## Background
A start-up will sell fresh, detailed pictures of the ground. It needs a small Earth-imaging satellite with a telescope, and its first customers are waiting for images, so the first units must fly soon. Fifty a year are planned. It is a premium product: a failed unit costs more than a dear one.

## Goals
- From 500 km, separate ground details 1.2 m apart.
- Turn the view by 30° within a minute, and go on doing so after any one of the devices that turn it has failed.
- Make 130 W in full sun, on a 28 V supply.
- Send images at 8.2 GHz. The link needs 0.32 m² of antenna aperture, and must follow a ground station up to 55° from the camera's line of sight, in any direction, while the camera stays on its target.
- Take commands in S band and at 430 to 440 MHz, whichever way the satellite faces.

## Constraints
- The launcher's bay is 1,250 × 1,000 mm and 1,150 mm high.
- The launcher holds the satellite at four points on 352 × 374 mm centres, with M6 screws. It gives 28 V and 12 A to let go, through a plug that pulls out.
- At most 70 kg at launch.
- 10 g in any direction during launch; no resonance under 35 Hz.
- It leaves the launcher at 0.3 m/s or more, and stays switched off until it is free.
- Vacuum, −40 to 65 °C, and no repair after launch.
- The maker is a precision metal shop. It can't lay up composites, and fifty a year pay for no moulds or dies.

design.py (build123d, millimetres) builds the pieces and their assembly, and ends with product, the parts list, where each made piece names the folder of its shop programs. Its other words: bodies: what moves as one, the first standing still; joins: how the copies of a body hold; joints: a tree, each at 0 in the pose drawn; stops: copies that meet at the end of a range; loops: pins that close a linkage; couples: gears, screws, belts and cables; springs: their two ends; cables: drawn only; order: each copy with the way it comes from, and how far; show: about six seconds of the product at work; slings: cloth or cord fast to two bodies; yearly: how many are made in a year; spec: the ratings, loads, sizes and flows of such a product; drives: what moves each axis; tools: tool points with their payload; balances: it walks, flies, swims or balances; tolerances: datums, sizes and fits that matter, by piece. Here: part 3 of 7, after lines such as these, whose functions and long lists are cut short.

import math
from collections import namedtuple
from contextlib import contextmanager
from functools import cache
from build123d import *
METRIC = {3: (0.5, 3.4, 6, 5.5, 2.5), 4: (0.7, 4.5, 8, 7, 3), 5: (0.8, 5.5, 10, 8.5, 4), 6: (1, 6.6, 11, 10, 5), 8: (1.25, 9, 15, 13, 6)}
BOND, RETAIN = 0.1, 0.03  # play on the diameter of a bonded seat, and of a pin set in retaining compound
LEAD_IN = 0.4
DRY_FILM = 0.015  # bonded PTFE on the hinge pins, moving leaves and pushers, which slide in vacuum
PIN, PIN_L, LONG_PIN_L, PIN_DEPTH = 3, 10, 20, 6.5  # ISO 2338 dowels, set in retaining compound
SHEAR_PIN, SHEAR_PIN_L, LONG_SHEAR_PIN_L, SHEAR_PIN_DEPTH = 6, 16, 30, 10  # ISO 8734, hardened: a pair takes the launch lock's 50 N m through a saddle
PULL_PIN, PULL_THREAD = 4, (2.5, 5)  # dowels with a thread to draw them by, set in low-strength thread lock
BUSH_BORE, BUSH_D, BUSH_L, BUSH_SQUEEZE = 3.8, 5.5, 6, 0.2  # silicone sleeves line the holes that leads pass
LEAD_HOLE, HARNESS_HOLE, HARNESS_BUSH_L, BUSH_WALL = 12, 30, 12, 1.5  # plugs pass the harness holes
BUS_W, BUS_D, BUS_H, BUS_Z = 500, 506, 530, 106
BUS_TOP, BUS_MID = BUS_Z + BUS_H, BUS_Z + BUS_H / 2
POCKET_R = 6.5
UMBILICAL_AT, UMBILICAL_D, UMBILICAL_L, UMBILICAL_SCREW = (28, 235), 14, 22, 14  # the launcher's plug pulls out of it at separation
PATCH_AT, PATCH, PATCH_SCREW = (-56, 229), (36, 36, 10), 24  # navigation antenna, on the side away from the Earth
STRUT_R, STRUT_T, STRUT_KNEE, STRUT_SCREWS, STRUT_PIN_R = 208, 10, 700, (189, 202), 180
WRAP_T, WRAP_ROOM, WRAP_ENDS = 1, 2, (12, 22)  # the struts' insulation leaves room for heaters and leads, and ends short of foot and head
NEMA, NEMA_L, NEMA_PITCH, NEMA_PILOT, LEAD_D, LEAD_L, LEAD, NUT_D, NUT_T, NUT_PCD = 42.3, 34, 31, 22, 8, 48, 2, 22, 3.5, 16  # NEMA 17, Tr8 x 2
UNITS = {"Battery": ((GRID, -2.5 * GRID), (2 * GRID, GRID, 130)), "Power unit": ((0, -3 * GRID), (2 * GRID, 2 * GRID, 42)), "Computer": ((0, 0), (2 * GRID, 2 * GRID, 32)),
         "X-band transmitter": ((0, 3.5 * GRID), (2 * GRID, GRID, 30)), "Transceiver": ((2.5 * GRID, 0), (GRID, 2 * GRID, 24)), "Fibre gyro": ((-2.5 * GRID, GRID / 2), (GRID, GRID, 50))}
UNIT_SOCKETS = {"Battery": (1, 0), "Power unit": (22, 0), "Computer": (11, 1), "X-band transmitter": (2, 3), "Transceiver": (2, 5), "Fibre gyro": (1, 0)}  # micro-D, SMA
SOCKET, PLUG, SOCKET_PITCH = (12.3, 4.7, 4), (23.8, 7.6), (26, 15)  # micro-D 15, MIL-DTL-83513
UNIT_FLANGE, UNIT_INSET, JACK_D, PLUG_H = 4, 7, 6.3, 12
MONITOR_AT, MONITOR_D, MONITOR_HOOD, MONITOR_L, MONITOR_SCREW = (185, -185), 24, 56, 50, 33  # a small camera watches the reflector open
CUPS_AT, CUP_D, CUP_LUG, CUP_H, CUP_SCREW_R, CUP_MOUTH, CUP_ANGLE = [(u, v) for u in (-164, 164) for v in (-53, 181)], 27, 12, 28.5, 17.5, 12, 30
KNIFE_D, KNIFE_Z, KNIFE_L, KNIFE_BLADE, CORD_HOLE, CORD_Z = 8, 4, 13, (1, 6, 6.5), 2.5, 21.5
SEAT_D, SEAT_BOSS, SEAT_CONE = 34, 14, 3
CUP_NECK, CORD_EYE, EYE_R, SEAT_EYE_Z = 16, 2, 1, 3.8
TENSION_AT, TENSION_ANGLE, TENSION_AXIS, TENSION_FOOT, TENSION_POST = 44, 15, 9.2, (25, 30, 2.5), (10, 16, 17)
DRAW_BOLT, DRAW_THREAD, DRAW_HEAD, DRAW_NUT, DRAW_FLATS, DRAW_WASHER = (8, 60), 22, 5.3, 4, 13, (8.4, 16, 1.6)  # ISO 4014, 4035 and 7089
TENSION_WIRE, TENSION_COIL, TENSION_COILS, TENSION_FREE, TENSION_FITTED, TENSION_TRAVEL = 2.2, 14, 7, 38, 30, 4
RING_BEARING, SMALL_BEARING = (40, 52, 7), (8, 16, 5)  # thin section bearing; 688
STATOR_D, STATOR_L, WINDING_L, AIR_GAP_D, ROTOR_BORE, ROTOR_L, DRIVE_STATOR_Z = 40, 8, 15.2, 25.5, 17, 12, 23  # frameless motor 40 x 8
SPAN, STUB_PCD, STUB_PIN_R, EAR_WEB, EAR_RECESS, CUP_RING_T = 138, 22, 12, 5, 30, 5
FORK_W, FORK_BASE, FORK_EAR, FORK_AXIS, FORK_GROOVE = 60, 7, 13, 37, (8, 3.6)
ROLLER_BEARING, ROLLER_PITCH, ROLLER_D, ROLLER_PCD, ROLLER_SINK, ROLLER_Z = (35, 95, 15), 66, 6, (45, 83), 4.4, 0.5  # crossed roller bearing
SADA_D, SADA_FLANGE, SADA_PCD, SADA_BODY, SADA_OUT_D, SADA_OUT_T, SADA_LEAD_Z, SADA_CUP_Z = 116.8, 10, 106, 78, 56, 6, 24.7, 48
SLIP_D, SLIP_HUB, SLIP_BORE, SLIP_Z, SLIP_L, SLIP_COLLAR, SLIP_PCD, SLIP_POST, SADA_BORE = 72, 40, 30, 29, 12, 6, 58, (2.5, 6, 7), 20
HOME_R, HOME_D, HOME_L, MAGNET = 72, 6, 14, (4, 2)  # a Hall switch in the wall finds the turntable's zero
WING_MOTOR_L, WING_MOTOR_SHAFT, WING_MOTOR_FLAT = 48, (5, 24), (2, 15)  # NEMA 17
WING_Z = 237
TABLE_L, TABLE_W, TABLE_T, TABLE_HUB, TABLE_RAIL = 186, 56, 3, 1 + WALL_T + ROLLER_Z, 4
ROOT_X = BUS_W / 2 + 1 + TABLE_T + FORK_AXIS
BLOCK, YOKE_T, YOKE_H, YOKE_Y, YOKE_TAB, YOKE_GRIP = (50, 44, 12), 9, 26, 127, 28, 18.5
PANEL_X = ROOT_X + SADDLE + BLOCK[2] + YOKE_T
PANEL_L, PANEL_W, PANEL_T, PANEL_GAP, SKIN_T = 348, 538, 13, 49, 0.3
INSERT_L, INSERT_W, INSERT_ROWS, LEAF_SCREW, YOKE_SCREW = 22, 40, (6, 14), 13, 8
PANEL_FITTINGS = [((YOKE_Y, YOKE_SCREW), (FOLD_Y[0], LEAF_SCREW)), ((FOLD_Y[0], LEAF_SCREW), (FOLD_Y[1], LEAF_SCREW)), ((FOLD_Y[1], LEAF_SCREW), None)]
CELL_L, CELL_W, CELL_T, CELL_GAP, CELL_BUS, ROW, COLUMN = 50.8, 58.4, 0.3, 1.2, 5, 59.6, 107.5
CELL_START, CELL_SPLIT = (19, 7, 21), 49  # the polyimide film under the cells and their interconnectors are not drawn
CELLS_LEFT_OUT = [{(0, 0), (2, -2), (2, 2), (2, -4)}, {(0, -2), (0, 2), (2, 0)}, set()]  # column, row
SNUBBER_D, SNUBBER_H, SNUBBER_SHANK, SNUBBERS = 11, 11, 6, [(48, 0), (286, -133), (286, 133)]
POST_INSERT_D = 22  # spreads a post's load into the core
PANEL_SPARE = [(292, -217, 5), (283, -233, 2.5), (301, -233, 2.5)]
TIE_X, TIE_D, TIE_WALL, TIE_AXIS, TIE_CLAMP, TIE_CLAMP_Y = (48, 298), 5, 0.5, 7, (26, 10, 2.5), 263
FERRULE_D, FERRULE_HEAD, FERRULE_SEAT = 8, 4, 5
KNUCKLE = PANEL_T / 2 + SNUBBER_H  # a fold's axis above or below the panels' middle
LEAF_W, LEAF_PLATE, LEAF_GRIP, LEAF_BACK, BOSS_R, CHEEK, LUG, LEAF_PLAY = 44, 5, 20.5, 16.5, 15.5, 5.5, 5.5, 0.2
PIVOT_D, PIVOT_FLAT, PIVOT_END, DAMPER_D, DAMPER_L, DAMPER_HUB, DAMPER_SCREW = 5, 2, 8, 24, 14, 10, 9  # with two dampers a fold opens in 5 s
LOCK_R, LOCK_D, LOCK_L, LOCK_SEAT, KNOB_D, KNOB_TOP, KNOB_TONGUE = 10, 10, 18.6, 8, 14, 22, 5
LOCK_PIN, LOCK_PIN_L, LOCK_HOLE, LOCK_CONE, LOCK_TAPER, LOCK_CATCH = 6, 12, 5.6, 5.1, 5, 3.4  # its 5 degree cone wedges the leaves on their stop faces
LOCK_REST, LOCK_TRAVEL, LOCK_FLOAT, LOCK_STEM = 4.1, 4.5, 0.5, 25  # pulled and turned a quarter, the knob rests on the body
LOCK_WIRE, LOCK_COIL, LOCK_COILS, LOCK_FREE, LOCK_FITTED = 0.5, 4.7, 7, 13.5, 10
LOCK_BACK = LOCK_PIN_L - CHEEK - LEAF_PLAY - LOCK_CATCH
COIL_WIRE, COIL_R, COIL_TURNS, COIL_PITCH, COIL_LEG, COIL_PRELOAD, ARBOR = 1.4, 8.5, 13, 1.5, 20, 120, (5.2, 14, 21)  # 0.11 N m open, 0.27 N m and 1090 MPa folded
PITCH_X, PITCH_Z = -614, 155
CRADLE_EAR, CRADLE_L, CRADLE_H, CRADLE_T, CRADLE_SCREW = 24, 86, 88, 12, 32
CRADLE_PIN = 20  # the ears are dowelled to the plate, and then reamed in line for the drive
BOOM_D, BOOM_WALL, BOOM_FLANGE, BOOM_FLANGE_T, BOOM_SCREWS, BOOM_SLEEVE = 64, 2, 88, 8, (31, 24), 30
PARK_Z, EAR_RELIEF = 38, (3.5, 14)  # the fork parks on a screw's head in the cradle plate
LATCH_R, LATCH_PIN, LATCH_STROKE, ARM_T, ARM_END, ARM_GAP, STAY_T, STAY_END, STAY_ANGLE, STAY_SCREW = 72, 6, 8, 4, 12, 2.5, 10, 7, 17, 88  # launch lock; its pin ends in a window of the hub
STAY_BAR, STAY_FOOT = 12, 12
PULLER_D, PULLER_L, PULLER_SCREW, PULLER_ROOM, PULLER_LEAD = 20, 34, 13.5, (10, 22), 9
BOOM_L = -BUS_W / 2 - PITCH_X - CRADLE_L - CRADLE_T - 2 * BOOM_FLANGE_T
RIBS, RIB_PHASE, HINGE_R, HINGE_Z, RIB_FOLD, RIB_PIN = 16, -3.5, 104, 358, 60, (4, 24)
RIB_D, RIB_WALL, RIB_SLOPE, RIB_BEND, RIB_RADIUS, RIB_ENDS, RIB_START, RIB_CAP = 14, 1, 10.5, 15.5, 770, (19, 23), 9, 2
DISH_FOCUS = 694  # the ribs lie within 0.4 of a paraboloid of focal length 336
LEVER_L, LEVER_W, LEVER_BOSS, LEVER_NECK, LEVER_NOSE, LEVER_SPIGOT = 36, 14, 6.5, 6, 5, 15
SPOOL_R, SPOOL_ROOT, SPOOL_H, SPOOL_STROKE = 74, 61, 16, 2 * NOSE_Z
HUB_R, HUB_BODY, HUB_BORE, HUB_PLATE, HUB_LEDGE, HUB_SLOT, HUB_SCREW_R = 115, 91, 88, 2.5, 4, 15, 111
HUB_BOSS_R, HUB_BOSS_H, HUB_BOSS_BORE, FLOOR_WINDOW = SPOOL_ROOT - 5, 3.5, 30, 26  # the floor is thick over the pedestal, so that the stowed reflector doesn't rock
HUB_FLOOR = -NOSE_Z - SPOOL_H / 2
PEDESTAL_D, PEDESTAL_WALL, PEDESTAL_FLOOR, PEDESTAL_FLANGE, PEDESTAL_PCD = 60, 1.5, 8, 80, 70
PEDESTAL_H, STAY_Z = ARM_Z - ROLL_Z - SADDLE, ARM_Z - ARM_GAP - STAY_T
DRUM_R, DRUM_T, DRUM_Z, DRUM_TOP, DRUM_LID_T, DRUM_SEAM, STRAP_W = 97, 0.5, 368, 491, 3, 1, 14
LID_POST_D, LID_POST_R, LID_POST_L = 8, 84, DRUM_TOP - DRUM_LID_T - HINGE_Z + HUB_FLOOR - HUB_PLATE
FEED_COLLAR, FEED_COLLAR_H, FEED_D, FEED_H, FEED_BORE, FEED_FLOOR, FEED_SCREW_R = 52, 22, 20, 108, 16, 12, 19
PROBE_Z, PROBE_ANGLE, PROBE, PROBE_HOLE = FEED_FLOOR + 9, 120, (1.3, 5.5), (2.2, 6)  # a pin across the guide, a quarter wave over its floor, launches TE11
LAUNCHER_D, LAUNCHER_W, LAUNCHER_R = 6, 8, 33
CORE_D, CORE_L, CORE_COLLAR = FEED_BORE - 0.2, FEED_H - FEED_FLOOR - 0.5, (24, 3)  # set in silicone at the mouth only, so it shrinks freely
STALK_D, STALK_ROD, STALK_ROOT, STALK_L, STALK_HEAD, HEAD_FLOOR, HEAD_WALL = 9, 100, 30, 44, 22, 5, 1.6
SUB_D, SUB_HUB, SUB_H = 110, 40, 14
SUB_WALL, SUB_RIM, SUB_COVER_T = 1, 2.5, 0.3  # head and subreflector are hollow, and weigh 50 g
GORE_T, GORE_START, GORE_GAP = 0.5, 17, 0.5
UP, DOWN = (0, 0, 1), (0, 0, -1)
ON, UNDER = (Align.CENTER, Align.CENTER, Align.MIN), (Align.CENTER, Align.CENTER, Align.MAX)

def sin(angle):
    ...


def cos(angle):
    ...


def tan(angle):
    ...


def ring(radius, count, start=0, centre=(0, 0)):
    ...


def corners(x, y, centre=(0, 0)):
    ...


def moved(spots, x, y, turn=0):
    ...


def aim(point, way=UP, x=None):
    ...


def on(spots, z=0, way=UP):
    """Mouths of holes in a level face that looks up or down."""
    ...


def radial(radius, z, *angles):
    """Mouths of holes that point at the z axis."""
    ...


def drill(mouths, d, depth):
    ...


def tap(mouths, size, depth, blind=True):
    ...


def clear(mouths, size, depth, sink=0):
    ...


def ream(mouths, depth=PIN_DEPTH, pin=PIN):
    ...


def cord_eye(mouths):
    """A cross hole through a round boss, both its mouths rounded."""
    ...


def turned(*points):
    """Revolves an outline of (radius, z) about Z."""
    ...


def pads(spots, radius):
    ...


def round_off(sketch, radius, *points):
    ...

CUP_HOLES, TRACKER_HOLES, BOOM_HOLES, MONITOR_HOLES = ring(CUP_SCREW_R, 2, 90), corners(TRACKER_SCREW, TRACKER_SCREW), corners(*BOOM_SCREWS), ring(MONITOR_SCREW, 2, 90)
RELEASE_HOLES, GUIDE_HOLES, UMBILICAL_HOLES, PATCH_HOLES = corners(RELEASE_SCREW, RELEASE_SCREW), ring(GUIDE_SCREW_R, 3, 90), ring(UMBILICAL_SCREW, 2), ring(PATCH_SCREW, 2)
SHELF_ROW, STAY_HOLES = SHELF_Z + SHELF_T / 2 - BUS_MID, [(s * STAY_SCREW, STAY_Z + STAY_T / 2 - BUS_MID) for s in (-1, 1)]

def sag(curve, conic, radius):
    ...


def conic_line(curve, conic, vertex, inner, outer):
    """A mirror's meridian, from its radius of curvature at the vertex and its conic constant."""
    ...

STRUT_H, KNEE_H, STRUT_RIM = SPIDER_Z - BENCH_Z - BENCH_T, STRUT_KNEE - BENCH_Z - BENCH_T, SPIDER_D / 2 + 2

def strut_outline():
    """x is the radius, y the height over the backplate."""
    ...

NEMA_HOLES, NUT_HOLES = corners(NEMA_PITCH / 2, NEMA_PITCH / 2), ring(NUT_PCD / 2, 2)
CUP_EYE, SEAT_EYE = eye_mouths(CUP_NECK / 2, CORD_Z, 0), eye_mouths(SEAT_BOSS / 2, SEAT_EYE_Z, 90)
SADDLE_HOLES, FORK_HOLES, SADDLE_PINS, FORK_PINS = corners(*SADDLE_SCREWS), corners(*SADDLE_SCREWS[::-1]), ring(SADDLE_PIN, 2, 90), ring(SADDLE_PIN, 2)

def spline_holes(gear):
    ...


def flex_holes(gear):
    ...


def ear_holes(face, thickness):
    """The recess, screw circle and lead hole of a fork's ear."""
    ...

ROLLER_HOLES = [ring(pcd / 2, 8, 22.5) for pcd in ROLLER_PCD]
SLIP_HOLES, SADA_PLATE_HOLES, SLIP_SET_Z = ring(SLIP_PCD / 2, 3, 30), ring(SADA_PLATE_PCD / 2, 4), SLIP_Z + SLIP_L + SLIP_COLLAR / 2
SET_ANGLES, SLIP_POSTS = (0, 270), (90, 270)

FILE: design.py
# ---------------------------------------------------------------- wing

def make_turntable():
    """The fork's seat is z = 0; its long side runs along y."""
    hub = TABLE_T + TABLE_HUB
    with BuildPart() as part:
        Box(TABLE_W, TABLE_L, TABLE_T, align=UNDER)
        Cylinder(SADA_OUT_D / 2 - 0.5, hub, align=UNDER)
        Cylinder(ROLLER_BEARING[0] / 2 - 0.01, hub + 3, align=UNDER)
        for s in (-1, 1):  # end rails, with holes for the rig that carries the wing on the ground
            with Locations((0, s * (TABLE_L / 2 - 4), 0)):
                Box(TABLE_W, 8, TABLE_RAIL, align=ON)
            drill(on([(k * 20, s * (TABLE_L / 2 - 4)) for k in (-1, 0, 1)], TABLE_RAIL), 3.8, TABLE_RAIL + TABLE_T)
        with Locations((0, TABLE_L / 2, 0)):  # harness way
            Box(17, 20, TABLE_RAIL, align=ON, mode=Mode.SUBTRACT)
        clear(on(ROLLER_HOLES[0]), 4, hub, sink=4.5)
        tap(on(FORK_HOLES), 4, 8.5)
        ream(on(FORK_PINS), SHEAR_PIN_DEPTH, SHEAR_PIN)
        drill(on([(0, HOME_R)], -TABLE_T, DOWN), MAGNET[0] + BOND, MAGNET[1])
        drill(on([(0, 0)]), LEAD_HOLE, hub + 3)
    return part.part


def make_saddle_block():
    with BuildPart() as part:
        with BuildSketch():
            RectangleRounded(BLOCK[1], BLOCK[0], 2)
        extrude(amount=BLOCK[2])
        clear(on(SADDLE_HOLES, BLOCK[2]), 4, BLOCK[2])
        ream(on(SADDLE_PINS, BLOCK[2]), BLOCK[2], SHEAR_PIN)
        drill(on(corners(17.5, 12), BLOCK[2]), 3.6, BLOCK[2])
    return part.part


def grip_holes(edge, way, y, across):
    return [(edge + way * row, y + s * across) for row in INSERT_ROWS for s in (-1, 1)]

def make_yoke():
    """The inner panel's edge lies on x = 0, its middle on z = 0."""
    with BuildPart() as part:
        with BuildSketch() as plan:
            Rectangle(YOKE_T, 2 * YOKE_Y + YOKE_TAB, align=(Align.MAX, Align.CENTER))
            with Locations((0, -YOKE_Y), (0, YOKE_Y)):
                Rectangle(YOKE_GRIP, YOKE_TAB, align=(Align.MIN, Align.CENTER))
        extrude(amount=YOKE_H / 2, both=True)
        with Locations((0, 0, PANEL_T / 2)):
            Box(YOKE_GRIP, PANEL_W, YOKE_H, align=(Align.MIN, Align.CENTER, Align.MAX), mode=Mode.SUBTRACT)
        spots = [p for s in (-1, 1) for p in grip_holes(0, 1, s * YOKE_Y, YOKE_SCREW)]
        clear(on(spots, YOKE_H / 2), 3, YOKE_H / 2, sink=(YOKE_H - PANEL_T) / 2 - 2)
        clear([aim((0, y, z), (1, 0, 0)) for z, y in SADDLE_HOLES], 4, YOKE_T, sink=4.5)
        ream([aim((-YOKE_T, y, z), (-1, 0, 0)) for z, y in SADDLE_PINS], YOKE_T, SHEAR_PIN)
    return part.part


def clamp_plate(length, width, across):
    """A fitting's loose jaw: it clamps a panel of any thickness. The panel's edge lies on x = 0."""
    with BuildPart() as part:
        with Locations((length, 0)):
            Box(length - 0.5, width, LEAF_PLATE, align=(Align.MAX, Align.CENTER, Align.MIN))
        tap(on(grip_holes(0, 1, 0, across), LEAF_PLATE), 3, LEAF_PLATE, blind=False)
    return part.part


def make_yoke_plate():
    return clamp_plate(YOKE_GRIP, YOKE_TAB, YOKE_SCREW)


def make_leaf_plate():
    return clamp_plate(LEAF_GRIP, LEAF_W, LEAF_SCREW)


def panel_fittings(k):
    """Edge, way into the panel, y and screw spacing of each insert of panel k."""
    return [(edge, way, s * fit[0], fit[1]) for edge, way, fit in zip((0, PANEL_L), (1, -1), PANEL_FITTINGS[k]) if fit for s in (-1, 1)]


def posts(k):
    """Where the folded panel k is pressed by its neighbours' snubbers, or carries its own."""
    return [(PANEL_L - x, y) for x, y in SNUBBERS] if k == 1 else SNUBBERS


def snubbers(k):
    return posts(k) if k < 2 else []


def cells(k):
    """Centre and turn of each solar cell; its bus bar lies toward the column's edge."""
    def rows(column):
        if k == 2 and column != 1:
            return [s * (CELL_SPLIT + j * ROW) for j in range(4) for s in (-1, 1)]
        return [j * ROW for j in range(-4, 5) if (column, j) not in CELLS_LEFT_OUT[k]]
    return [(CELL_START[k] + c * COLUMN + CELL_L / 2 + i * (CELL_L + CELL_GAP), y, 180 * i) for c in range(3) for y in rows(c) for i in (0, 1)]


def skin(k):
    with BuildPart() as part:
        Box(PANEL_L, PANEL_W, SKIN_T, align=(Align.MIN, Align.CENTER, Align.MIN))
        clear(on([p for fit in panel_fittings(k) for p in grip_holes(*fit)], SKIN_T), 3, SKIN_T)
        for x, y, d in pads(snubbers(k), SNUBBER_SHANK + BOND) + (PANEL_SPARE if k == 0 else []):
            drill(on([(x, y)], SKIN_T), d, SKIN_T)
    return part.part


def make_inner_skin():
    return skin(0)


def make_middle_skin():
    return skin(1)


def make_outer_skin():
    return skin(2)


def insert(across):
    with BuildPart() as part:
        Box(INSERT_L, INSERT_W, PANEL_T - 2 * SKIN_T, align=(Align.MIN, Align.CENTER, Align.CENTER))
        clear(on(grip_holes(0, 1, 0, across), PANEL_T / 2), 3, PANEL_T)
    return part.part


def make_hinge_insert():
    return insert(LEAF_SCREW)


def make_root_insert():
    return insert(YOKE_SCREW)


def make_post_insert():
    return make_ring(SNUBBER_SHANK + BOND, POST_INSERT_D, PANEL_T - 2 * SKIN_T)


SEAT_H = ROOT_X - PANEL_T / 2 - BUS_W / 2 - CUP_H
SEATS_AT = [(BUS_MID + v - WING_Z - PANEL_X + ROOT_X, -u) for u, v in CUPS_AT]


def make_hold_down_seat():  # bonded to the panel while the stowed wing lies in its cups, so that all four bear
    cone = CUP_MOUTH / 2 - 0.01
    with BuildPart() as part:
        turned((0, 0), (SEAT_D / 2, 0), (SEAT_D / 2, 1), (SEAT_BOSS / 2, 1.5), (SEAT_BOSS / 2, SEAT_H), (cone, SEAT_H), (cone - SEAT_CONE * tan(CUP_ANGLE), SEAT_H + SEAT_CONE), (0, SEAT_H + SEAT_CONE))
        cord_eye(SEAT_EYE)
    return part.part


def make_tensioner_block():
    """The spring seats on x = 0. The bolt's head slides on the foot, which keeps it from turning."""
    with BuildPart() as part:
        for size in (TENSION_FOOT, TENSION_POST):
            Box(*size, align=(Align.MAX, Align.CENTER, Align.MIN))
        drill([aim((0, 0, TENSION_AXIS), (1, 0, 0))], DRAW_BOLT[0] + 0.2, TENSION_POST[0])
    return part.part


def make_tensioner_spring():
    return make_ring(TENSION_COIL - 2 * TENSION_WIRE, TENSION_COIL, TENSION_FITTED)


def snubber(height):
    shank, depth = SNUBBER_SHANK / 2, PANEL_T / 2 - 0.3
    with BuildPart() as part:
        turned((0, -depth), (shank - LEAD_IN, -depth), (shank, LEAD_IN - depth), (shank, 0), (SNUBBER_D / 2, 0), (SNUBBER_D / 2, height - 1), (SNUBBER_D / 2 - 1, height), (0, height))
    return part.part


def make_snubber():
    return snubber(SNUBBER_H)


def make_back_snubber():
    return snubber(2 * SNUBBER_H)


def make_tie_rod():
    with BuildPart() as part:
        Cylinder(TIE_D / 2, 2 * TIE_CLAMP_Y)
        Hole(TIE_D / 2 - TIE_WALL)
    return part.part


def make_tie_clamp():
    with BuildPart() as part:
        with BuildSketch():
            RectangleRounded(*TIE_CLAMP[:2], 2)
        extrude(amount=TIE_CLAMP[2])
        Box(TIE_D + 4, TIE_CLAMP[1], TIE_AXIS + TIE_D, align=ON)
        drill([aim((0, TIE_CLAMP[1] / 2, TIE_AXIS), (0, 1, 0))], TIE_D + BOND, TIE_CLAMP[1])
        drill(on([(-9, 0), (9, 0)], TIE_CLAMP[2]), 2.4, TIE_CLAMP[2])  # the adhesive keys into these
    return part.part


def make_cord_ferrule():
    """Its flared mouth turns the cord round the stack's edge, clear of the skins. The tie rod ends on z = 0."""
    plug, bore, top = TIE_D / 2 - TIE_WALL - BOND / 2, CORD_HOLE / 2, FERRULE_SEAT + FERRULE_HEAD
    with BuildPart() as part:
        turned((bore, -4), (plug, -4), (plug, 0), (TIE_D / 2, 0), (TIE_D / 2, FERRULE_SEAT), (FERRULE_D / 2, FERRULE_SEAT), (FERRULE_D / 2, top - 0.5), (FERRULE_D / 2 - 0.5, top),
               (bore + 1, top), (bore, top - 1))
    return part.part


LUG_Y, DAMPER_HOLES = LEAF_W / 2 - CHEEK - LEAF_PLAY - LUG / 2, ring(DAMPER_SCREW, 2)


def leaf(way, inner, outer):
    """A hinge leaf about the y axis, reaching along way * x; its two knuckles lie from y = inner to outer."""
    top, low, edge = PANEL_T / 2 + LEAF_PLATE - KNUCKLE, -PANEL_T / 2 - LEAF_PLATE - KNUCKLE, PANEL_GAP / 2
    with BuildPart() as part:
        with BuildSketch(Plane.XZ) as side:
            Polygon((0, low), (way * (edge + LEAF_GRIP), low), (way * (edge + LEAF_GRIP), top), (0, top), align=None)
            Circle(BOSS_R)
            round_off(side, 2.6, (0, -BOSS_R), (way * BOSS_R, top))
        extrude(amount=LEAF_W / 2, both=True)
        Box(2 * LEAF_BACK, 2 * inner, 4 * KNUCKLE, mode=Mode.SUBTRACT)
        if outer < LEAF_W / 2:  # room for the other leaf's cheeks, above the stop faces
            with BuildSketch(Plane.XZ.offset(outer), Plane.XZ.offset(-LEAF_W / 2)):
                Circle(BOSS_R + 3)
            extrude(amount=LEAF_W / 2 - outer, mode=Mode.SUBTRACT)
        with Locations((way * (edge + LEAF_GRIP), 0, top - LEAF_PLATE)):
            Box(2 * LEAF_GRIP, LEAF_W, 2 * KNUCKLE, align=UNDER, mode=Mode.SUBTRACT)
        with BuildSketch(Plane.XY.offset(-COIL_R - COIL_WIRE / 2)):  # the spring's leg bears on this ledge
            RectangleRounded(2 * COIL_LEG + 6, 2 * LUG_Y - LUG, 2.6)
        extrude(amount=COIL_R, mode=Mode.SUBTRACT)
        clear(on(grip_holes(way * edge, way, 0, LEAF_SCREW), top), 3, LEAF_PLATE, sink=LEAF_PLATE - 2)
        drill([aim((0, LEAF_W / 2, 0), (0, 1, 0))], PIVOT_D, LEAF_W)
        if outer == LEAF_W / 2:  # the lock's seat and the damper's screws
            drill([aim((0, outer, LOCK_R), (0, 1, 0))], LOCK_SEAT, CHEEK)
            tap([aim((x, -outer, z), (0, -1, 0)) for x, z in DAMPER_HOLES], 3, CHEEK, blind=False)
        else:  # the lock pin's hole and the hinge pin's set screw
            drill([aim((0, outer, LOCK_R), (0, 1, 0))], LOCK_HOLE, LUG)
            tap(on([(0, -LUG_Y)], BOSS_R), 3, BOSS_R, blind=False)
    return part.part


def make_fixed_leaf():
    return leaf(-1, LEAF_W / 2 - CHEEK, LEAF_W / 2)


def make_moving_leaf():
    return leaf(1, LUG_Y - LUG / 2, LUG_Y + LUG / 2)


PIVOT_FLATS = (LEAF_W / 2 + LUG_Y - 2.2, 4.4), (LEAF_W + 0.5, PIVOT_END)  # start and length: for the moving leaf's set screw, and for the damper


def make_hinge_pin():
    r, end = PIVOT_D / 2 - 0.02 - DRY_FILM, LEAF_W + PIVOT_END
    with BuildPart() as part:
        turned((0, -2.1), (3.1, -2.1), (3.5, -1.7), (3.5, -0.1), (r, -0.1), (r, end - LEAD_IN), (r - LEAD_IN, end), (0, end))
        for start, length in PIVOT_FLATS:
            with Locations((0, PIVOT_FLAT, start)):
                Box(PIVOT_D, PIVOT_D, length, align=(Align.CENTER, Align.MIN, Align.MIN), mode=Mode.SUBTRACT)
    return part.part


def make_lock_body():
    """Seats on the leaf at z = 0. The pin rides on the other leaf's knuckle until the fold is open."""
    spigot = (LOCK_SEAT - RETAIN) / 2
    with BuildPart() as part:
        turned((0, 0.2 - CHEEK), (spigot - 0.3, 0.2 - CHEEK), (spigot, 0.5 - CHEEK), (spigot, 0), (LOCK_D / 2, 0), (LOCK_D / 2, LOCK_L), (0, LOCK_L))
        mouth = on([(0, 0)], -CHEEK, DOWN)
        drill(mouth, LOCK_PIN, CHEEK + LOCK_BACK + LOCK_TRAVEL)
        drill(mouth, LOCK_COIL + 0.3, CHEEK + LOCK_BACK + LOCK_FITTED)
        clear(mouth, 3, CHEEK + LOCK_L)
        with Locations((0, 0, LOCK_L)):
            Box(LOCK_D, KNOB_TONGUE + 0.3, LOCK_REST + LOCK_FLOAT, align=UNDER, mode=Mode.SUBTRACT)
    return part.part


def make_lock_pin():
    r, tip = LOCK_PIN / 2 - 0.03, LOCK_BACK - LOCK_PIN_L
    nose = r - LOCK_CONE * tan(LOCK_TAPER)
    with BuildPart() as part:
        turned((0, tip), (nose - 0.3, tip), (nose, tip + 0.3), (r, tip + 0.3 + LOCK_CONE), (r, LOCK_BACK), (0, LOCK_BACK))
        tap(on([(0, 0)], LOCK_BACK), 3, 7.5)
    return part.part


def make_lock_knob():
    """Its tongue lies in the body's slot; pulled out and turned across it, it holds the pin back."""
    tongue, disc = LOCK_L - LOCK_REST, LOCK_L + LOCK_FLOAT
    with BuildPart() as part:
        turned((0, tongue), (LOCK_D / 2, tongue), (LOCK_D / 2, disc), (KNOB_D / 2, disc), (KNOB_D / 2, KNOB_TOP - 0.5), (KNOB_D / 2 - 0.5, KNOB_TOP), (0, KNOB_TOP))
        with Locations(*[(0, s * (LOCK_D + KNOB_TONGUE) / 2, disc) for s in (-1, 1)]):
            Box(LOCK_D, LOCK_D, LOCK_L, align=UNDER, mode=Mode.SUBTRACT)
        clear(on([(0, 0)], KNOB_TOP), 3, KNOB_TOP)
    return part.part


def make_lock_spring():
    return make_ring(LOCK_COIL - 2 * LOCK_WIRE, LOCK_COIL, LOCK_FITTED)


def make_hinge_spring():
    """Coils about z, drawn as a plain ring; both legs leave at -y."""
    rise = COIL_TURNS * COIL_PITCH
    with BuildPart() as part:
        Cylinder(COIL_R + COIL_WIRE / 2, rise + COIL_WIRE)
        Hole(COIL_R - COIL_WIRE / 2)
        for s in (-1, 1):
            with Locations(aim((0, -COIL_R, s * (rise / 2 - 0.01)), (s, 0, 0))):
                Cylinder(COIL_WIRE / 2 - 0.005, COIL_LEG, align=ON)
    return part.part


# ---------------------------------------------------------------- gimbal and reflector

def make_boom():
    with BuildPart() as part:
        Cylinder(BOOM_D / 2, BOOM_L, align=ON)
        Hole(BOOM_D / 2 - BOOM_WALL)
    return part.part


def make_boom_flange():
    sleeve, top = BOOM_D / 2 - BOOM_WALL - BOND / 2, BOOM_FLANGE_T + BOOM_SLEEVE
    with BuildPart() as part:
        turned((sleeve - 2, 0), (BOOM_FLANGE / 2, 0), (BOOM_FLANGE / 2, BOOM_FLANGE_T), (sleeve, BOOM_FLANGE_T), (sleeve, top - 0.6), (sleeve - 0.6, top), (sleeve - 2, top))
        clear(on(BOOM_HOLES, BOOM_FLANGE_T), 5, BOOM_FLANGE_T)
    return part.part


CRADLE_HOLES = [(s * (SPAN + CRADLE_EAR) / 2, k * CRADLE_SCREW) for s in (-1, 1) for k in (-1, 0, 1)]
CRADLE_PINS = corners((SPAN + CRADLE_EAR) / 2, CRADLE_PIN)


def make_cradle_plate():
    """The boom seats on z = 0, the ears on the other face."""
    with BuildPart() as part:
        Box(SPAN + 2 * CRADLE_EAR, CRADLE_H, CRADLE_T, align=ON)
        clear(on(CRADLE_HOLES, 0, DOWN), 4, CRADLE_T, sink=4)
        ream(on(CRADLE_PINS, CRADLE_T))
        tap(on(BOOM_HOLES, CRADLE_T), 5, CRADLE_T, blind=False)
        tap(on([(0, PARK_Z)], CRADLE_T), 4, CRADLE_T, blind=False)
        drill(on([(0, 0)], CRADLE_T), HARNESS_HOLE, CRADLE_T)
    return part.part


def make_cradle_ear():
    """The drive's axis is z, the outer face z = 0; the plate lies toward +x."""
    with BuildPart() as part:
        with BuildSketch() as side:
            Polygon((-FORK_W / 2, -FORK_W / 2 + 4), (CRADLE_L, -CRADLE_H / 2), (CRADLE_L, CRADLE_H / 2), (-FORK_W / 2, FORK_W / 2 - 4), align=None)
            round_off(side, 22, (-FORK_W, -FORK_W / 2), (-FORK_W, FORK_W / 2))
        extrude(amount=-CRADLE_EAR)
        with BuildSketch(Plane.XY.offset(-2)) as pocket:
            Polygon((24, -28), (CRADLE_L - 15, -36), (CRADLE_L - 15, 36), (24, 28), align=None)
            fillet(pocket.vertices(), POCKET_R)
        extrude(amount=-CRADLE_EAR, mode=Mode.SUBTRACT)
        edge = math.degrees(math.atan2((CRADLE_H - FORK_W) / 2 + 4, CRADLE_L + FORK_W / 2))
        with BuildSketch():
            for s in (-1, 1):
                with Locations(Pos(CRADLE_L, s * CRADLE_H / 2) * Rot(0, 0, s * edge) * Pos(-62, s * (8 - EAR_RELIEF[0]))):
                    RectangleRounded(76, 16, POCKET_R)
        extrude(amount=-EAR_RELIEF[1], mode=Mode.SUBTRACT)
        ear_holes(Rot(0, 0, 90), CRADLE_EAR)
        tap([aim((CRADLE_L, k * CRADLE_SCREW, -CRADLE_EAR / 2), (1, 0, 0)) for k in (-1, 0, 1)], 4, 10)
        ream([aim((CRADLE_L, s * CRADLE_PIN, -CRADLE_EAR / 2), (1, 0, 0)) for s in (-1, 1)])
    return part.part


PEDESTAL_HOLES, ARM_PINS = ring(PEDESTAL_PCD / 2, 4, 45), ring(PEDESTAL_PCD / 2, 2, 90)
FEEDER_AT, LID_POSTS = (0, 48), ring(LID_POST_R, 3, 30)  # the feed's and actuator's leads pass the spool here


def make_pedestal():
    out, inside = PEDESTAL_D / 2, PEDESTAL_D / 2 - PEDESTAL_WALL
    with BuildPart() as part:
        turned((0, 0), (out - 6, 0), (out, 6), (out, PEDESTAL_H - 6), (PEDESTAL_FLANGE / 2, PEDESTAL_H - 6), (PEDESTAL_FLANGE / 2, PEDESTAL_H), (inside, PEDESTAL_H), (inside, PEDESTAL_FLOOR + 2),
               (inside - 2, PEDESTAL_FLOOR), (0, PEDESTAL_FLOOR))
        clear(on(FORK_HOLES, PEDESTAL_FLOOR), 4, PEDESTAL_FLOOR)
        ream(on(FORK_PINS, PEDESTAL_FLOOR), PEDESTAL_FLOOR, SHEAR_PIN)
        ream(on(ARM_PINS, PEDESTAL_H), 6)
        tap(on(moved(PEDESTAL_HOLES, 0, 0, RIB_PHASE), PEDESTAL_H), 4, 6, blind=False)
    return part.part


def taper(root, length, end, angle):
    """An outline along x, from x = root, whose sides close in at an angle and touch a circle at its end."""
    half = (end + (length - root) * sin(angle)) / cos(angle)
    return [(root, -half), (length + end * sin(angle), -end * cos(angle)), (length + end * sin(angle), end * cos(angle)), (root, half)]


def make_lock_arm():
    """Lies between pedestal and hub. The launch lock's pin in its eye holds both gimbal axes, close to the dish's axis so that it hardly twists the gimbal."""
    r = PEDESTAL_FLANGE / 2
    angle = math.degrees(math.asin((r - ARM_END) / LATCH_R))
    with BuildPart() as part:
        with BuildSketch():
            Circle(r)
            Polygon(*taper(r * sin(angle), LATCH_R, ARM_END, angle), align=None)
            with Locations((LATCH_R, 0)):
                Circle(ARM_END)
            Circle(PEDESTAL_D / 2 - PEDESTAL_WALL, mode=Mode.SUBTRACT)
        extrude(amount=ARM_T)
        clear(on(moved(PEDESTAL_HOLES, 0, 0, RIB_PHASE), ARM_T), 4, ARM_T)
        ream(on(ARM_PINS, ARM_T), ARM_T)
        drill(on([(LATCH_R, 0)], ARM_T), LATCH_PIN + 0.1, ARM_T)  # reamed with the stay, the gimbal parked
    return part.part


STAY_L, PULLER_HOLES = -BUS_W / 2 - PITCH_X - LATCH_R, ring(PULLER_SCREW, 2)


def make_lock_stay():
    """Stands out from the wall at x = 0, and carries the pin puller where its two bars meet."""
    crotch = STAY_L - (STAY_BAR - STAY_END) / sin(STAY_ANGLE)
    with BuildPart() as part:
        with BuildSketch():
            Polygon(*taper(0, STAY_L, STAY_END, STAY_ANGLE), align=None)
            with Locations((STAY_L, 0)):
                SlotCenterToCenter(2 * PULLER_SCREW, 2 * STAY_END)
            with BuildSketch(mode=Mode.SUBTRACT) as window:
                Polygon((crotch, 0), *[(STAY_FOOT, s * (crotch - STAY_FOOT) * tan(STAY_ANGLE)) for s in (1, -1)], align=None)
                fillet(window.vertices(), 5)
        extrude(amount=STAY_T)
        drill(on([(STAY_L, 0)], STAY_T), LATCH_PIN + 0.1, STAY_T)
        tap(on(moved(PULLER_HOLES, STAY_L, 0), STAY_T), 3, STAY_T, blind=False)
        tap([aim((0, u, STAY_T / 2), (-1, 0, 0)) for u, _ in STAY_HOLES], 5, 12)
    return part.part


HUB_SCREWS, HUB_WINDOWS, FLOOR_WINDOWS = ring(HUB_SCREW_R, RIBS // 2, 180 / RIBS), ring(64, 6, 0), ring(LATCH_R, 6)


def rib_slots(z, height):
    with PolarLocations(HUB_R, RIBS):
        with Locations((0, 0, z)):
            Box(2 * (HUB_R - HUB_BORE + 4), LEVER_W + 0.3, height, align=ON, mode=Mode.SUBTRACT)


def make_hub():
    """The rib pins lie on z = 0, on its ledge and against its sixteen flats."""
    pin, boss, thick = RIB_PIN[0] / 2 + 0.02, HUB_FLOOR + HUB_BOSS_H, HUB_PLATE + HUB_BOSS_H
    with BuildPart() as part:
        turned((0, HUB_FLOOR - HUB_PLATE), (HUB_BODY, HUB_FLOOR - HUB_PLATE), (HUB_BODY, -pin - HUB_LEDGE), (HUB_R, -pin - HUB_LEDGE), (HUB_R, -pin), (0, -pin))
        with BuildSketch(Plane.XY.offset(-pin)):
            RegularPolygon(HINGE_R - pin, RIBS, major_radius=False, rotation=180 / RIBS)
        extrude(amount=2 * pin - 0.1)
        drill(on([(0, 0)], pin), 2 * HUB_BORE, pin - HUB_FLOOR)
        with Locations((0, 0, HUB_FLOOR)):
            Cylinder(HUB_BOSS_R, HUB_BOSS_H, align=ON)
        rib_slots(-HUB_SLOT, 2 * HUB_SLOT)
        clear(on(HUB_SCREWS, -pin), 3, HUB_LEDGE)
        clear(on(PEDESTAL_HOLES, boss), 4, thick, sink=HUB_BOSS_H)
        drill(on(FLOOR_WINDOWS, HUB_FLOOR), FLOOR_WINDOW, HUB_PLATE)
        drill(on([(0, 0)], boss), HUB_BOSS_BORE, thick)
        drill(on([FEEDER_AT], boss), LEAD_HOLE, thick)
    return part.part


def make_hub_cap():
    """Shuts the pins in, stops the spool and carries actuator and drum."""
    pin, roof, seat = RIB_PIN[0] / 2 + 0.02, -HUB_FLOOR, DRUM_R - DRUM_T - BOND / 2
    with BuildPart() as part:
        turned((0, roof + HUB_PLATE), (seat, roof + HUB_PLATE), (seat, pin + 3), (HUB_R, pin + 3), (HUB_R, -pin), (seat - 3, -pin), (seat - 3, roof), (0, roof))
        with BuildSketch(Plane.XY.offset(-pin)) as channel:
            RegularPolygon(HINGE_R + pin, RIBS, major_radius=False, rotation=180 / RIBS)
            fillet(channel.vertices(), 10.5)
        extrude(amount=2 * pin, mode=Mode.SUBTRACT)
        rib_slots(-pin, pin + HUB_SLOT)
        tap(on(HUB_SCREWS, -pin, DOWN), 3, 2 * pin + 3, blind=False)
        clear(on(NEMA_HOLES, roof + HUB_PLATE), 3, HUB_PLATE)
        drill(on([(0, 0)], roof + HUB_PLATE), NEMA_PILOT + 0.1, HUB_PLATE)
        drill(on(HUB_WINDOWS, roof + HUB_PLATE), 34, HUB_PLATE)
        drill(on([FEEDER_AT], roof + HUB_PLATE), LEAD_HOLE, HUB_PLATE)
        clear(on(LID_POSTS, roof + HUB_PLATE), 3, HUB_PLATE)
        drill(on(PEDESTAL_HOLES, roof + HUB_PLATE), 8, HUB_PLATE)  # for the pedestal's screws and their key
    return part.part


def make_spool():
    half, groove = SPOOL_H / 2, LEVER_NOSE + 0.05
    with BuildPart() as part:
        turned((2.75, -2), (SPOOL_ROOT - 3, -2), (SPOOL_ROOT - 3, -half), (SPOOL_R, -half), (SPOOL_R, -groove), (SPOOL_ROOT, -groove), (SPOOL_ROOT, groove), (SPOOL_R, groove), (SPOOL_R, half),
               (SPOOL_ROOT - 3, half), (SPOOL_ROOT - 3, 1), (2.75, 1))
        drill(on(ring(FEEDER_AT[1] - 5, 8), 1), 25, 3)
    return part.part


def make_rib_lever():
    """Turns about y; the rib leaves along x."""
    angle = 180 - RIB_FOLD / 2 - RIB_SLOPE
    with BuildPart() as part:
        with BuildSketch(Plane.XZ) as side:
            Circle(LEVER_BOSS)
            Rectangle(RIB_START, 2 * LEVER_BOSS, align=(Align.MIN, Align.CENTER))
            with Locations(Rot(0, 0, angle)):
                Rectangle(LEVER_L, LEVER_NECK, align=(Align.MIN, Align.CENTER))
                with Locations((LEVER_L, 0)):
                    Circle(LEVER_NOSE)
            round_off(side, 3.2, *moved([(r, s * LEVER_NECK / 2) for r in (LEVER_BOSS, LEVER_L - LEVER_NOSE) for s in (-1, 1)], 0, 0, angle))
        extrude(amount=LEVER_W / 2, both=True)
        with Locations(aim((RIB_START, 0, 0), (1, 0, 0))):
            Cylinder(RIB_D / 2 - RIB_WALL - BOND / 2, LEVER_SPIGOT, align=ON)
        drill([aim((0, LEVER_W / 2, 0), (0, 1, 0))], RIB_PIN[0] + RETAIN, LEVER_W)
    return part.part


RIB_KNEE = RIB_ENDS[0] + RIB_RADIUS * sin(RIB_BEND), RIB_RADIUS * (1 - cos(RIB_BEND))
RIB_TIP = RIB_KNEE[0] + RIB_ENDS[1] * cos(RIB_BEND), RIB_KNEE[1] + RIB_ENDS[1] * sin(RIB_BEND)


def make_rib():
    """Starts at the origin along x and curves up."""
    with BuildPart() as part:
        with BuildLine(Plane.XZ):
            Line((0, 0), (RIB_ENDS[0], 0))
            RadiusArc((RIB_ENDS[0], 0), RIB_KNEE, -RIB_RADIUS)
            Line(RIB_KNEE, RIB_TIP)
        with BuildSketch(Plane.YZ):
            Circle(RIB_D / 2)
            Circle(RIB_D / 2 - RIB_WALL, mode=Mode.SUBTRACT)
        sweep()
    return part.part


def gore_line():
    """The gore's underside, midway between two ribs: start, start and end of its curve, tip; z from the hinges."""
    first, last, lift = RIB_SLOPE, RIB_SLOPE + RIB_BEND, RIB_D / 2 + 0.02
    start = Vector(HINGE_R - lift * sin(first), lift * cos(first))
    a = start + Vector(cos(first), sin(first)) * (RIB_START + RIB_ENDS[0])
    b = a + Vector(sin(last) - sin(first), cos(first) - cos(last)) * (RIB_RADIUS - lift)
    tip = b + Vector(cos(last), sin(last)) * (RIB_ENDS[1] - 1)
    return [Vector(p.X * cos(180 / RIBS), p.Y) for p in (start + Vector(cos(first), sin(first)) * GORE_START, a, b, tip)]


def gore_form():
    """Its slope at the root, the angle and radius of its curve, and the flats before and after."""
    start, a, b, tip = gore_line()
    slope, chord = (math.degrees(math.atan2(v.Y, v.X)) for v in (a - start, b - a))
    return slope, 2 * (chord - slope), (b - a).length / 2 / sin(chord - slope), (a - start).length, (tip - b).length


def make_gore():
    slope, angle, radius, _, end = gore_form()
    start, a, b, _ = gore_line()
    tip = b + Vector(cos(slope + angle), sin(slope + angle)) * end
    near, far = (Vector(-sin(t), cos(t)) * GORE_T for t in (slope, slope + angle))
    with BuildPart() as part:
        with BuildSketch(Plane.XZ):
            with BuildLine():
                Polyline(a + near, start + near, start, a)
                RadiusArc(a, b, -radius)
                Polyline(b, tip, tip + far, b + far)
                RadiusArc(b + far, a + near, radius - GORE_T)
            make_face()
        extrude(amount=80, both=True)
        with BuildSketch():
            Polygon((GORE_GAP, 0), *[p for s in (-1, 1) for p in moved([(400, 0)], GORE_GAP, 0, s * 180 / RIBS)], align=None)
        extrude(amount=120, mode=Mode.INTERSECT)
    return part.part


def shell(radius, height, angle):
    """A strip rolled about z, from the x axis on."""
    with BuildPart() as part:
        with BuildSketch(Plane.XZ):
            with Locations((radius, 0)):
                Rectangle(DRUM_T, height, align=(Align.MAX, Align.MIN))
        revolve(axis=Axis.Z, revolution_arc=angle)
    return part.part


SEAM_ANGLE, STRAP_ANGLE, STRAP_Z = math.degrees(DRUM_SEAM / DRUM_R), math.degrees(STRAP_W / DRUM_R), HINGE_Z - HUB_FLOOR + HUB_PLATE + 3
DRUM, STRAP = (DRUM_R, DRUM_TOP - DRUM_Z, 360 - SEAM_ANGLE), (DRUM_R - DRUM_T, DRUM_TOP - DRUM_LID_T - 2 - STRAP_Z, STRAP_ANGLE)
LID_SEAMS = [(s * FEED_COLLAR / 2, s * (DRUM_R - 2)) for s in (-1, 1)]


def make_drum():
    return shell(*DRUM)


def make_drum_strap():  # bonded behind the drum's seam
    return shell(*STRAP)


FEED_HOLES, LAUNCHER_AT = ring(FEED_SCREW_R, 3, 30), ring(LAUNCHER_R, 1, PROBE_ANGLE)[0]
FEED_NECK = FEED_D / 2 + 5


def make_lid_post():
    with BuildPart() as part:
        Cylinder(LID_POST_D / 2, LID_POST_L, align=ON)
        tap([aim((0, 0, 0), DOWN), aim((0, 0, LID_POST_L))], 3, 7.5)
    return part.part


def make_drum_lid():
    with BuildPart() as part:
        Cylinder(DRUM_R - DRUM_T - 0.4, DRUM_LID_T, align=UNDER)
        drill(on([LAUNCHER_AT]), LEAD_HOLE, DRUM_LID_T)
        clear(on(FEED_HOLES + moved(LID_POSTS, 0, 0, RIB_PHASE)), 3, DRUM_LID_T)
        for start, end in LID_SEAMS:  # the lid is one piece, its seam engraved
            with Locations(((start + end) / 2, 0)):
                Box(abs(end - start), 0.3, 0.3, align=UNDER, mode=Mode.SUBTRACT)
    return part.part


def make_feed():
    bore = (FEED_BORE + BOND) / 2
    with BuildPart() as part:
        turned((0, 0), (FEED_COLLAR / 2, 0), (FEED_COLLAR / 2, 11), (FEED_NECK, 11), (FEED_NECK, FEED_COLLAR_H + 8), (FEED_D / 2, FEED_COLLAR_H + 8), (FEED_D / 2, FEED_H),
               (bore, FEED_H), (bore, FEED_FLOOR), (0, FEED_FLOOR))
        drill(radial(FEED_NECK, PROBE_Z, PROBE_ANGLE), LAUNCHER_D + BOND, FEED_NECK)
        tap(on(FEED_HOLES, 0, DOWN), 3, 7)
    return part.part


def make_guide_core():
    """Lowers the feed's cut-off from 11 to 6.6 GHz, under the 8.2 that it carries, and holds the stalk. The feed's mouth is z = 0."""
    r, (collar, top) = CORE_D / 2, CORE_COLLAR
    with BuildPart() as part:
        turned((0, -CORE_L), (r - LEAD_IN, -CORE_L), (r, LEAD_IN - CORE_L), (r, 0), (collar / 2, 0), (collar / 2, top), (0, top))
        drill(on([(0, 0)], top), STALK_D + BOND, top + STALK_ROOT)
        drill(radial(r, PROBE_Z - FEED_H, PROBE_ANGLE), *PROBE_HOLE)
    return part.part


SUB_FOCI = (DISH_FOCUS - DRUM_TOP - FEED_H) / 2
SUB_AXIS = STALK_L + STALK_HEAD - SUB_FOCI
SUB_FORM = (SUB_FOCI ** 2 - SUB_AXIS ** 2) / SUB_AXIS, -(SUB_FOCI / SUB_AXIS) ** 2


def make_stalk_head():
    """A cup, on whose rim the subreflector lies."""
    bore, out = (STALK_D + BOND) / 2, SUB_HUB / 2
    with BuildPart() as part:
        turned((bore, 0), (out, 0), *[(r, STALK_HEAD + sag(*SUB_FORM, r) - 0.02) for r in (out, out - HEAD_WALL)], (out - HEAD_WALL, HEAD_FLOOR), (bore, HEAD_FLOOR))
    return part.part


def make_subreflector():
    """A hyperboloid with its vertex on z = 0; its foci are the feed's mouth and the dish's focus."""
    socket, out, top = (STALK_D + BOND) / 2, SUB_D / 2, SUB_H - SUB_COVER_T
    with BuildPart() as part:
        with BuildSketch(Plane.XZ):
            with BuildLine():
                face, back = conic_line(*SUB_FORM, 0, socket, out), conic_line(*SUB_FORM, SUB_WALL, socket, out - SUB_RIM)
                Polyline(face @ 1, (out, top), (out - SUB_RIM, top), back @ 1)
                Line(face @ 0, back @ 0)
            make_face()
        revolve(axis=Axis.Z)
    return part.part


def make_subreflector_cover():
    return make_ring(STALK_D + 1, SUB_D, SUB_COVER_T)


# ---------------------------------------------------------------- bought parts

@cache
def make_screw(size, length):
    _, _, _, head, key = METRIC[size]
    with BuildPart() as part:
        turned((0, -length), (0.39 * size, -length), (size / 2, 0.12 * size - length), (size / 2, 0), (head / 2, 0), (head / 2, 0.9 * size), (head / 2 - 0.1 * size, size), (0, size))
        with BuildSketch(Plane.XY.offset(size)):
            RegularPolygon(key / 2, 6, major_radius=False)
        extrude(amount=-0.55 * size, mode=Mode.SUBTRACT)
    return part.part

def make_set_screw(length):
    with BuildPart() as part:
        turned((0, -length), (1.15, -length), (1.5, 0.36 - length), (1.5, 0), (0, 0))
        with BuildSketch():
            RegularPolygon(0.75, 6, major_radius=False)
        extrude(amount=-2, mode=Mode.SUBTRACT)
    return part.part


def hexagon(flats, height):
    with BuildSketch() as outline:
        RegularPolygon(flats / 2, 6, major_radius=False)
    extrude(outline.sketch, amount=height)


def make_draw_bolt():
    (d, length), tip = DRAW_BOLT, 0.8
    with BuildPart() as part:
        turned((0, -length), (d / 2 - tip, -length), (d / 2, tip - length), (d / 2, 0), (0, 0))
        hexagon(DRAW_FLATS, DRAW_HEAD)
        Hole(CORD_HOLE / 2)
        fillet(part.edges().filter_by(GeomType.CIRCLE).group_by(SortBy.RADIUS)[0], EYE_R)
    return part.part


def make_draw_nut():
    with BuildPart() as part:
        hexagon(DRAW_FLATS, DRAW_NUT)
        Hole(DRAW_BOLT[0] / 2)
    return part.part


def make_pull_dowel():
    with BuildPart() as part:
        add(make_rod(PULL_PIN, PIN_L))
        drill(on([(0, 0)], PIN_L), *PULL_THREAD)
    return part.part


def make_rib_cap():
    shank = RIB_D / 2 - RIB_WALL - BOND / 2
    with BuildPart() as part:
        turned((0, -8), (shank - 0.5, -8), (shank, -7.5), (shank, 0), (RIB_D / 2, 0), (RIB_D / 2, RIB_CAP - 1), (RIB_D / 2 - 1, RIB_CAP), (0, RIB_CAP))
    return part.part


def make_bush(bore, hole, length):
    return make_ring(bore, hole + BUSH_SQUEEZE, length)


def make_ring(inner, outer, length):
    with BuildPart() as part:
        Cylinder(outer / 2, length, align=ON)
        Hole(inner / 2)
    return part.part


BALL_PCD, BALL_D, BALLS = sum(RING_BEARING[:2]) / 2, 3, 28


def make_race(inner, outer):
    """A ring of the thin section bearing, with the balls' groove."""
    width = RING_BEARING[2]
    with BuildPart() as part:
        with BuildSketch(Plane.XZ) as section:
            with Locations(((inner + outer) / 4, width / 2)):
                Rectangle((outer - inner) / 2, width)
            chamfer(section.vertices(), 0.04 * width)
            with Locations((BALL_PCD / 2, width / 2)):
                Circle(0.52 * BALL_D, mode=Mode.SUBTRACT)
        revolve(axis=Axis.Z)
    return part.part


def make_balls():
    with BuildPart() as part:
        with BuildSketch(Plane.XZ):  # the cage
            with Locations((BALL_PCD / 2, RING_BEARING[2] / 2 + 0.2 * BALL_D)):
                Rectangle(0.35 * BALL_D, 0.8 * BALL_D)
        revolve(axis=Axis.Z)
        with Locations((0, 0, RING_BEARING[2] / 2)):
            with PolarLocations(BALL_PCD / 2, BALLS):
                Sphere(BALL_D / 2)
    return part.part


def make_rod(d, length):
    with BuildPart() as part:
        Cylinder(d / 2, length, align=ON)
        chamfer(part.edges().filter_by(GeomType.CIRCLE), d / 10)
    return part.part


def make_damper_case():
    with BuildPart() as part:
        Cylinder(DAMPER_D / 2, DAMPER_L, align=ON)
        chamfer(part.edges().sort_by(Axis.Z)[-1], 0.5)
        drill(on([(0, 0)], 0, DOWN), DAMPER_HUB + 0.1, PIVOT_END + 2.1)
        clear(on(DAMPER_HOLES, DAMPER_L), 3, DAMPER_L, sink=3)
    return part.part


def make_damper_rotor():
    with BuildPart() as part:
        with Locations((0, 0, 0.6)):
            Cylinder(DAMPER_HUB / 2, PIVOT_END + 1.4, align=ON)
        with BuildSketch():
            Circle(PIVOT_D / 2)
            with Locations((0, PIVOT_FLAT + 0.01)):
                Rectangle(PIVOT_D, PIVOT_D, align=(Align.CENTER, Align.MIN), mode=Mode.SUBTRACT)
        extrude(amount=PIVOT_END + 0.5, mode=Mode.SUBTRACT)
    return part.part


def make_puller_case():
    """Its flange seats on z = 0; the pin leaves toward -z."""
    with BuildPart() as part:
        turned((LATCH_PIN / 2 + 0.05, 0), (PULLER_SCREW + 3.5, 0), (PULLER_SCREW + 3.5, 3), (PULLER_D / 2, 3), (PULLER_D / 2, PULLER_L), (0, PULLER_L),
               (0, PULLER_ROOM[1]), (5, PULLER_ROOM[1]), (5, PULLER_ROOM[0]), (LATCH_PIN / 2 + 0.05, PULLER_ROOM[0]))
        clear(on(PULLER_HOLES, 3), 3, 3)
    return part.part


def make_puller_pin():
    r, tip, collar = LATCH_PIN / 2, 0.3 - STAY_T, PULLER_ROOM[0] + LATCH_STROKE
    with BuildPart() as part:
        turned((0, tip), (r - 0.8, tip), (r, tip + 0.8), (r, collar), (4.95, collar), (4.95, PULLER_ROOM[1]), (0, PULLER_ROOM[1]))
    return part.part


def make_thermal_knife():
    with BuildPart() as part:
        Cylinder(KNIFE_D / 2, KNIFE_L, align=ON)
        chamfer(part.edges().filter_by(GeomType.CIRCLE), 0.5)
        with Locations((0, 0, KNIFE_L)):
            Box(*KNIFE_BLADE, align=ON)
        chamfer(part.edges().group_by(Axis.Z)[-1].filter_by(Axis.Y), 0.4)
    return part.part


def make_umbilical_socket():
    """Its flange seats on z = 0; the launcher's plug comes from +z."""
    with BuildPart() as part:
        with BuildSketch():
            RectangleRounded(2 * UMBILICAL_SCREW + 8, 20, 4)
        extrude(amount=3)
        Cylinder(UMBILICAL_D / 2 + 1.5, 14, align=ON)
        Cylinder(UMBILICAL_D / 2, UMBILICAL_L, align=UNDER)
        drill(on([(0, 0)], 14), UMBILICAL_D, 10)
        clear(on(UMBILICAL_HOLES, 3), 3, 3)
    return part.part


def make_navigation_antenna():
    with BuildPart() as part:
        with BuildSketch():
            RectangleRounded(2 * PATCH_SCREW + 8, PATCH[1], 4)
        extrude(amount=3)
        Box(*PATCH, align=ON)
        chamfer(part.edges().group_by(Axis.Z)[-1], 1.5)
        clear(on(PATCH_HOLES, 3), 3, 3)
    return part.part


def make_monitor_camera():
    r, rim = MONITOR_D / 2, MONITOR_HOOD / 2
    with BuildPart() as part:
        with BuildSketch():
            RectangleRounded(MONITOR_D, 2 * MONITOR_SCREW + 8, 4)
        extrude(amount=3)
        turned((0, 3), (r - 1, 3), (r - 1, 24), (rim, MONITOR_L), (rim - 1, MONITOR_L), (r - 3, 24), (0, 25))
        clear(on(MONITOR_HOLES, 3), 3, 3)
    return part.part


def make_heater(size):
    with BuildPart() as part:
        Box(*size, align=ON)
    return part.part


def make_strut_wrap():
    """Insulating tape, wound loosely on a strut; its turns aren't drawn."""
    with BuildPart() as part:
        with BuildSketch(Plane.XY.offset(-WRAP_T)):
            offset(strut_outline(), amount=WRAP_T)
            with Locations((0, WRAP_ENDS[0])):
                Rectangle(2 * STRUT_R, STRUT_H - sum(WRAP_ENDS), align=Align.MIN, mode=Mode.INTERSECT)
        extrude(amount=STRUT_T + WRAP_ROOM + 2 * WRAP_T)
        extrude(strut_outline(), amount=STRUT_T + WRAP_ROOM, mode=Mode.SUBTRACT)
    return part.part


def make_stator():
    over = (WINDING_L - STATOR_L) / 2
    with BuildPart() as part:
        turned((AIR_GAP_D / 2, 0), (14, 0), (14, 1 - over), (15, -over), (17.5, -over), (18.5, 1 - over), (18.5, 0), (STATOR_D / 2, 0), (STATOR_D / 2, STATOR_L), (18.5, STATOR_L),
               (18.5, STATOR_L + over - 1), (17.5, STATOR_L + over), (15, STATOR_L + over), (14, STATOR_L + over - 1), (14, STATOR_L), (AIR_GAP_D / 2, STATOR_L))
        with Locations((0, 0, STATOR_L / 2)):
            with PolarLocations(AIR_GAP_D / 2, 12):
                Box(2, 1.2, STATOR_L, mode=Mode.SUBTRACT)  # slot mouths
    return part.part


def make_rotor():
    with BuildPart() as part:
        with Locations((0, 0, STATOR_L / 2)):
            Cylinder(AIR_GAP_D / 2 - 0.4, ROTOR_L)
            Cylinder(ROTOR_BORE / 2, ROTOR_L, mode=Mode.SUBTRACT)
            with PolarLocations(AIR_GAP_D / 2 - 0.4, 14):
                Box(3, 0.5, ROTOR_L, mode=Mode.SUBTRACT)  # between the magnets
    return part.part


def make_circular_spline(gear):
    with BuildPart() as part:
        Cylinder(gear.d / 2, gear.width, align=ON)
        chamfer(part.edges().filter_by(GeomType.CIRCLE), 0.5)
        Hole(0.501 * gear.pitch)
        drill(on(spline_holes(gear), gear.width), 3.5, gear.width)
    return part.part


def make_flexspline(gear):
    r, t, low, boss = 0.4965 * gear.pitch, 0.012 * gear.pitch, -gear.cup, gear.boss / 2
    with BuildPart() as part:
        turned((gear.bore / 2, low), (boss, low), (boss, low + t / 2), (r - 4 * t, low + t / 2), (r - t / 2, low + 4 * t), (r - t / 2, -t), (r, 0), (r, gear.width), (r - 1.5 * t, gear.width),
               (r - 1.5 * t, low + 4.5 * t), (r - 4.5 * t, low + 1.5 * t), (boss, low + 1.5 * t), (boss, low + gear.floor), (gear.bore / 2, low + gear.floor))
        drill(on(flex_holes(gear), low + gear.floor), 3.5, gear.floor)
    return part.part


def make_wave_generator(gear):
    out, balls, face, top = 0.475 * gear.pitch, 0.41 * gear.pitch, gear.width - 0.3, gear.width + gear.hub_h
    with BuildPart() as part:
        turned((gear.shaft / 2, 0), (out, 0), (out, face), (balls + 1, face), (balls + 1, 3), (balls - 1, 3), (balls - 1, face), (gear.hub / 2, face), (gear.hub / 2, top), (gear.shaft / 2, top))
        drill(radial(gear.hub / 2, gear.set_z, *SET_ANGLES), 3, gear.hub / 2 - 1.6)
    return part.part


def make_roller_outer_ring():
    r, v, width = ROLLER_PITCH / 2 + 0.25, 0.707 * ROLLER_D, ROLLER_BEARING[2]
    with BuildPart() as part:
        turned((r, 0), (ROLLER_BEARING[1] / 2, 0), (ROLLER_BEARING[1] / 2, width), (r, width), (r, width / 2 + v), (r + v, width / 2), (r, width / 2 - v))
        chamfer(part.edges().filter_by(GeomType.CIRCLE).group_by(SortBy.RADIUS)[-1], 0.75)
        clear(on(ROLLER_HOLES[1], 0, DOWN), 4, width, sink=ROLLER_SINK)
    return part.part


def make_roller_inner_ring():
    """The row of crossed rollers is one ridge on this ring."""
    r, v, width = ROLLER_PITCH / 2, 0.707 * ROLLER_D, ROLLER_BEARING[2]
    with BuildPart() as part:
        turned((ROLLER_BEARING[0] / 2, 0), (r - 0.25, 0), (r - 0.25, width / 2 - v), (r, width / 2 - v), (r + v, width / 2), (r, width / 2 + v), (r - 0.25, width / 2 + v), (r - 0.25, width), (ROLLER_BEARING[0] / 2, width))
        chamfer(part.edges().filter_by(GeomType.CIRCLE).group_by(SortBy.RADIUS)[0], 0.75)
        drill(on(ROLLER_HOLES[0], width), 4, width)
    return part.part


def make_slip_ring_case():
    with BuildPart() as part:
        Cylinder(SLIP_D / 2, SLIP_L, align=ON)
        Hole(SLIP_HUB / 2 + 0.15)
        clear(on(SLIP_HOLES, 0, DOWN), 3, SLIP_L, sink=SLIP_L / 2)
    return part.part


def make_slip_ring_rotor():
    with BuildPart() as part:
        Cylinder(SLIP_HUB / 2, SLIP_L + SLIP_COLLAR, align=ON)
        Hole(SLIP_BORE / 2)
        with PolarLocations(SLIP_HUB / 2 - 0.5, 2, SLIP_POSTS[0]):  # terminal posts
            Box(*SLIP_POST, align=(Align.MAX, Align.CENTER, Align.MAX))
        drill(radial(SLIP_HUB / 2, SLIP_SET_Z - SLIP_Z, 90), 3, 6)
    return part.part


def make_wing_motor_shaft():
    (d, length), (flat, cut) = WING_MOTOR_SHAFT, WING_MOTOR_FLAT
    with BuildPart() as part:
        turned((0, -6.9), (d / 2, -6.9), (d / 2, length - 0.3), (d / 2 - 0.3, length), (0, length))
        with Locations((0, flat, length)):
            Box(d, d, cut, align=(Align.CENTER, Align.MIN, Align.MAX), mode=Mode.SUBTRACT)
    return part.part


def unit_size(unit):
    length, width, height = UNITS[unit][1]
    return length + 2 * UNIT_INSET, width + 2 * UNIT_INSET, height


def sockets(unit):
    """Places of a unit's micro-D sockets, then of its SMA jacks."""
    count = sum(UNIT_SOCKETS[unit])
    columns = min(count, int(unit_size(unit)[0] // SOCKET_PITCH[0]))
    rows = math.ceil(count / columns)
    return [((k % columns - (columns - 1) / 2) * SOCKET_PITCH[0], (k // columns - (rows - 1) / 2) * SOCKET_PITCH[1]) for k in range(count)]
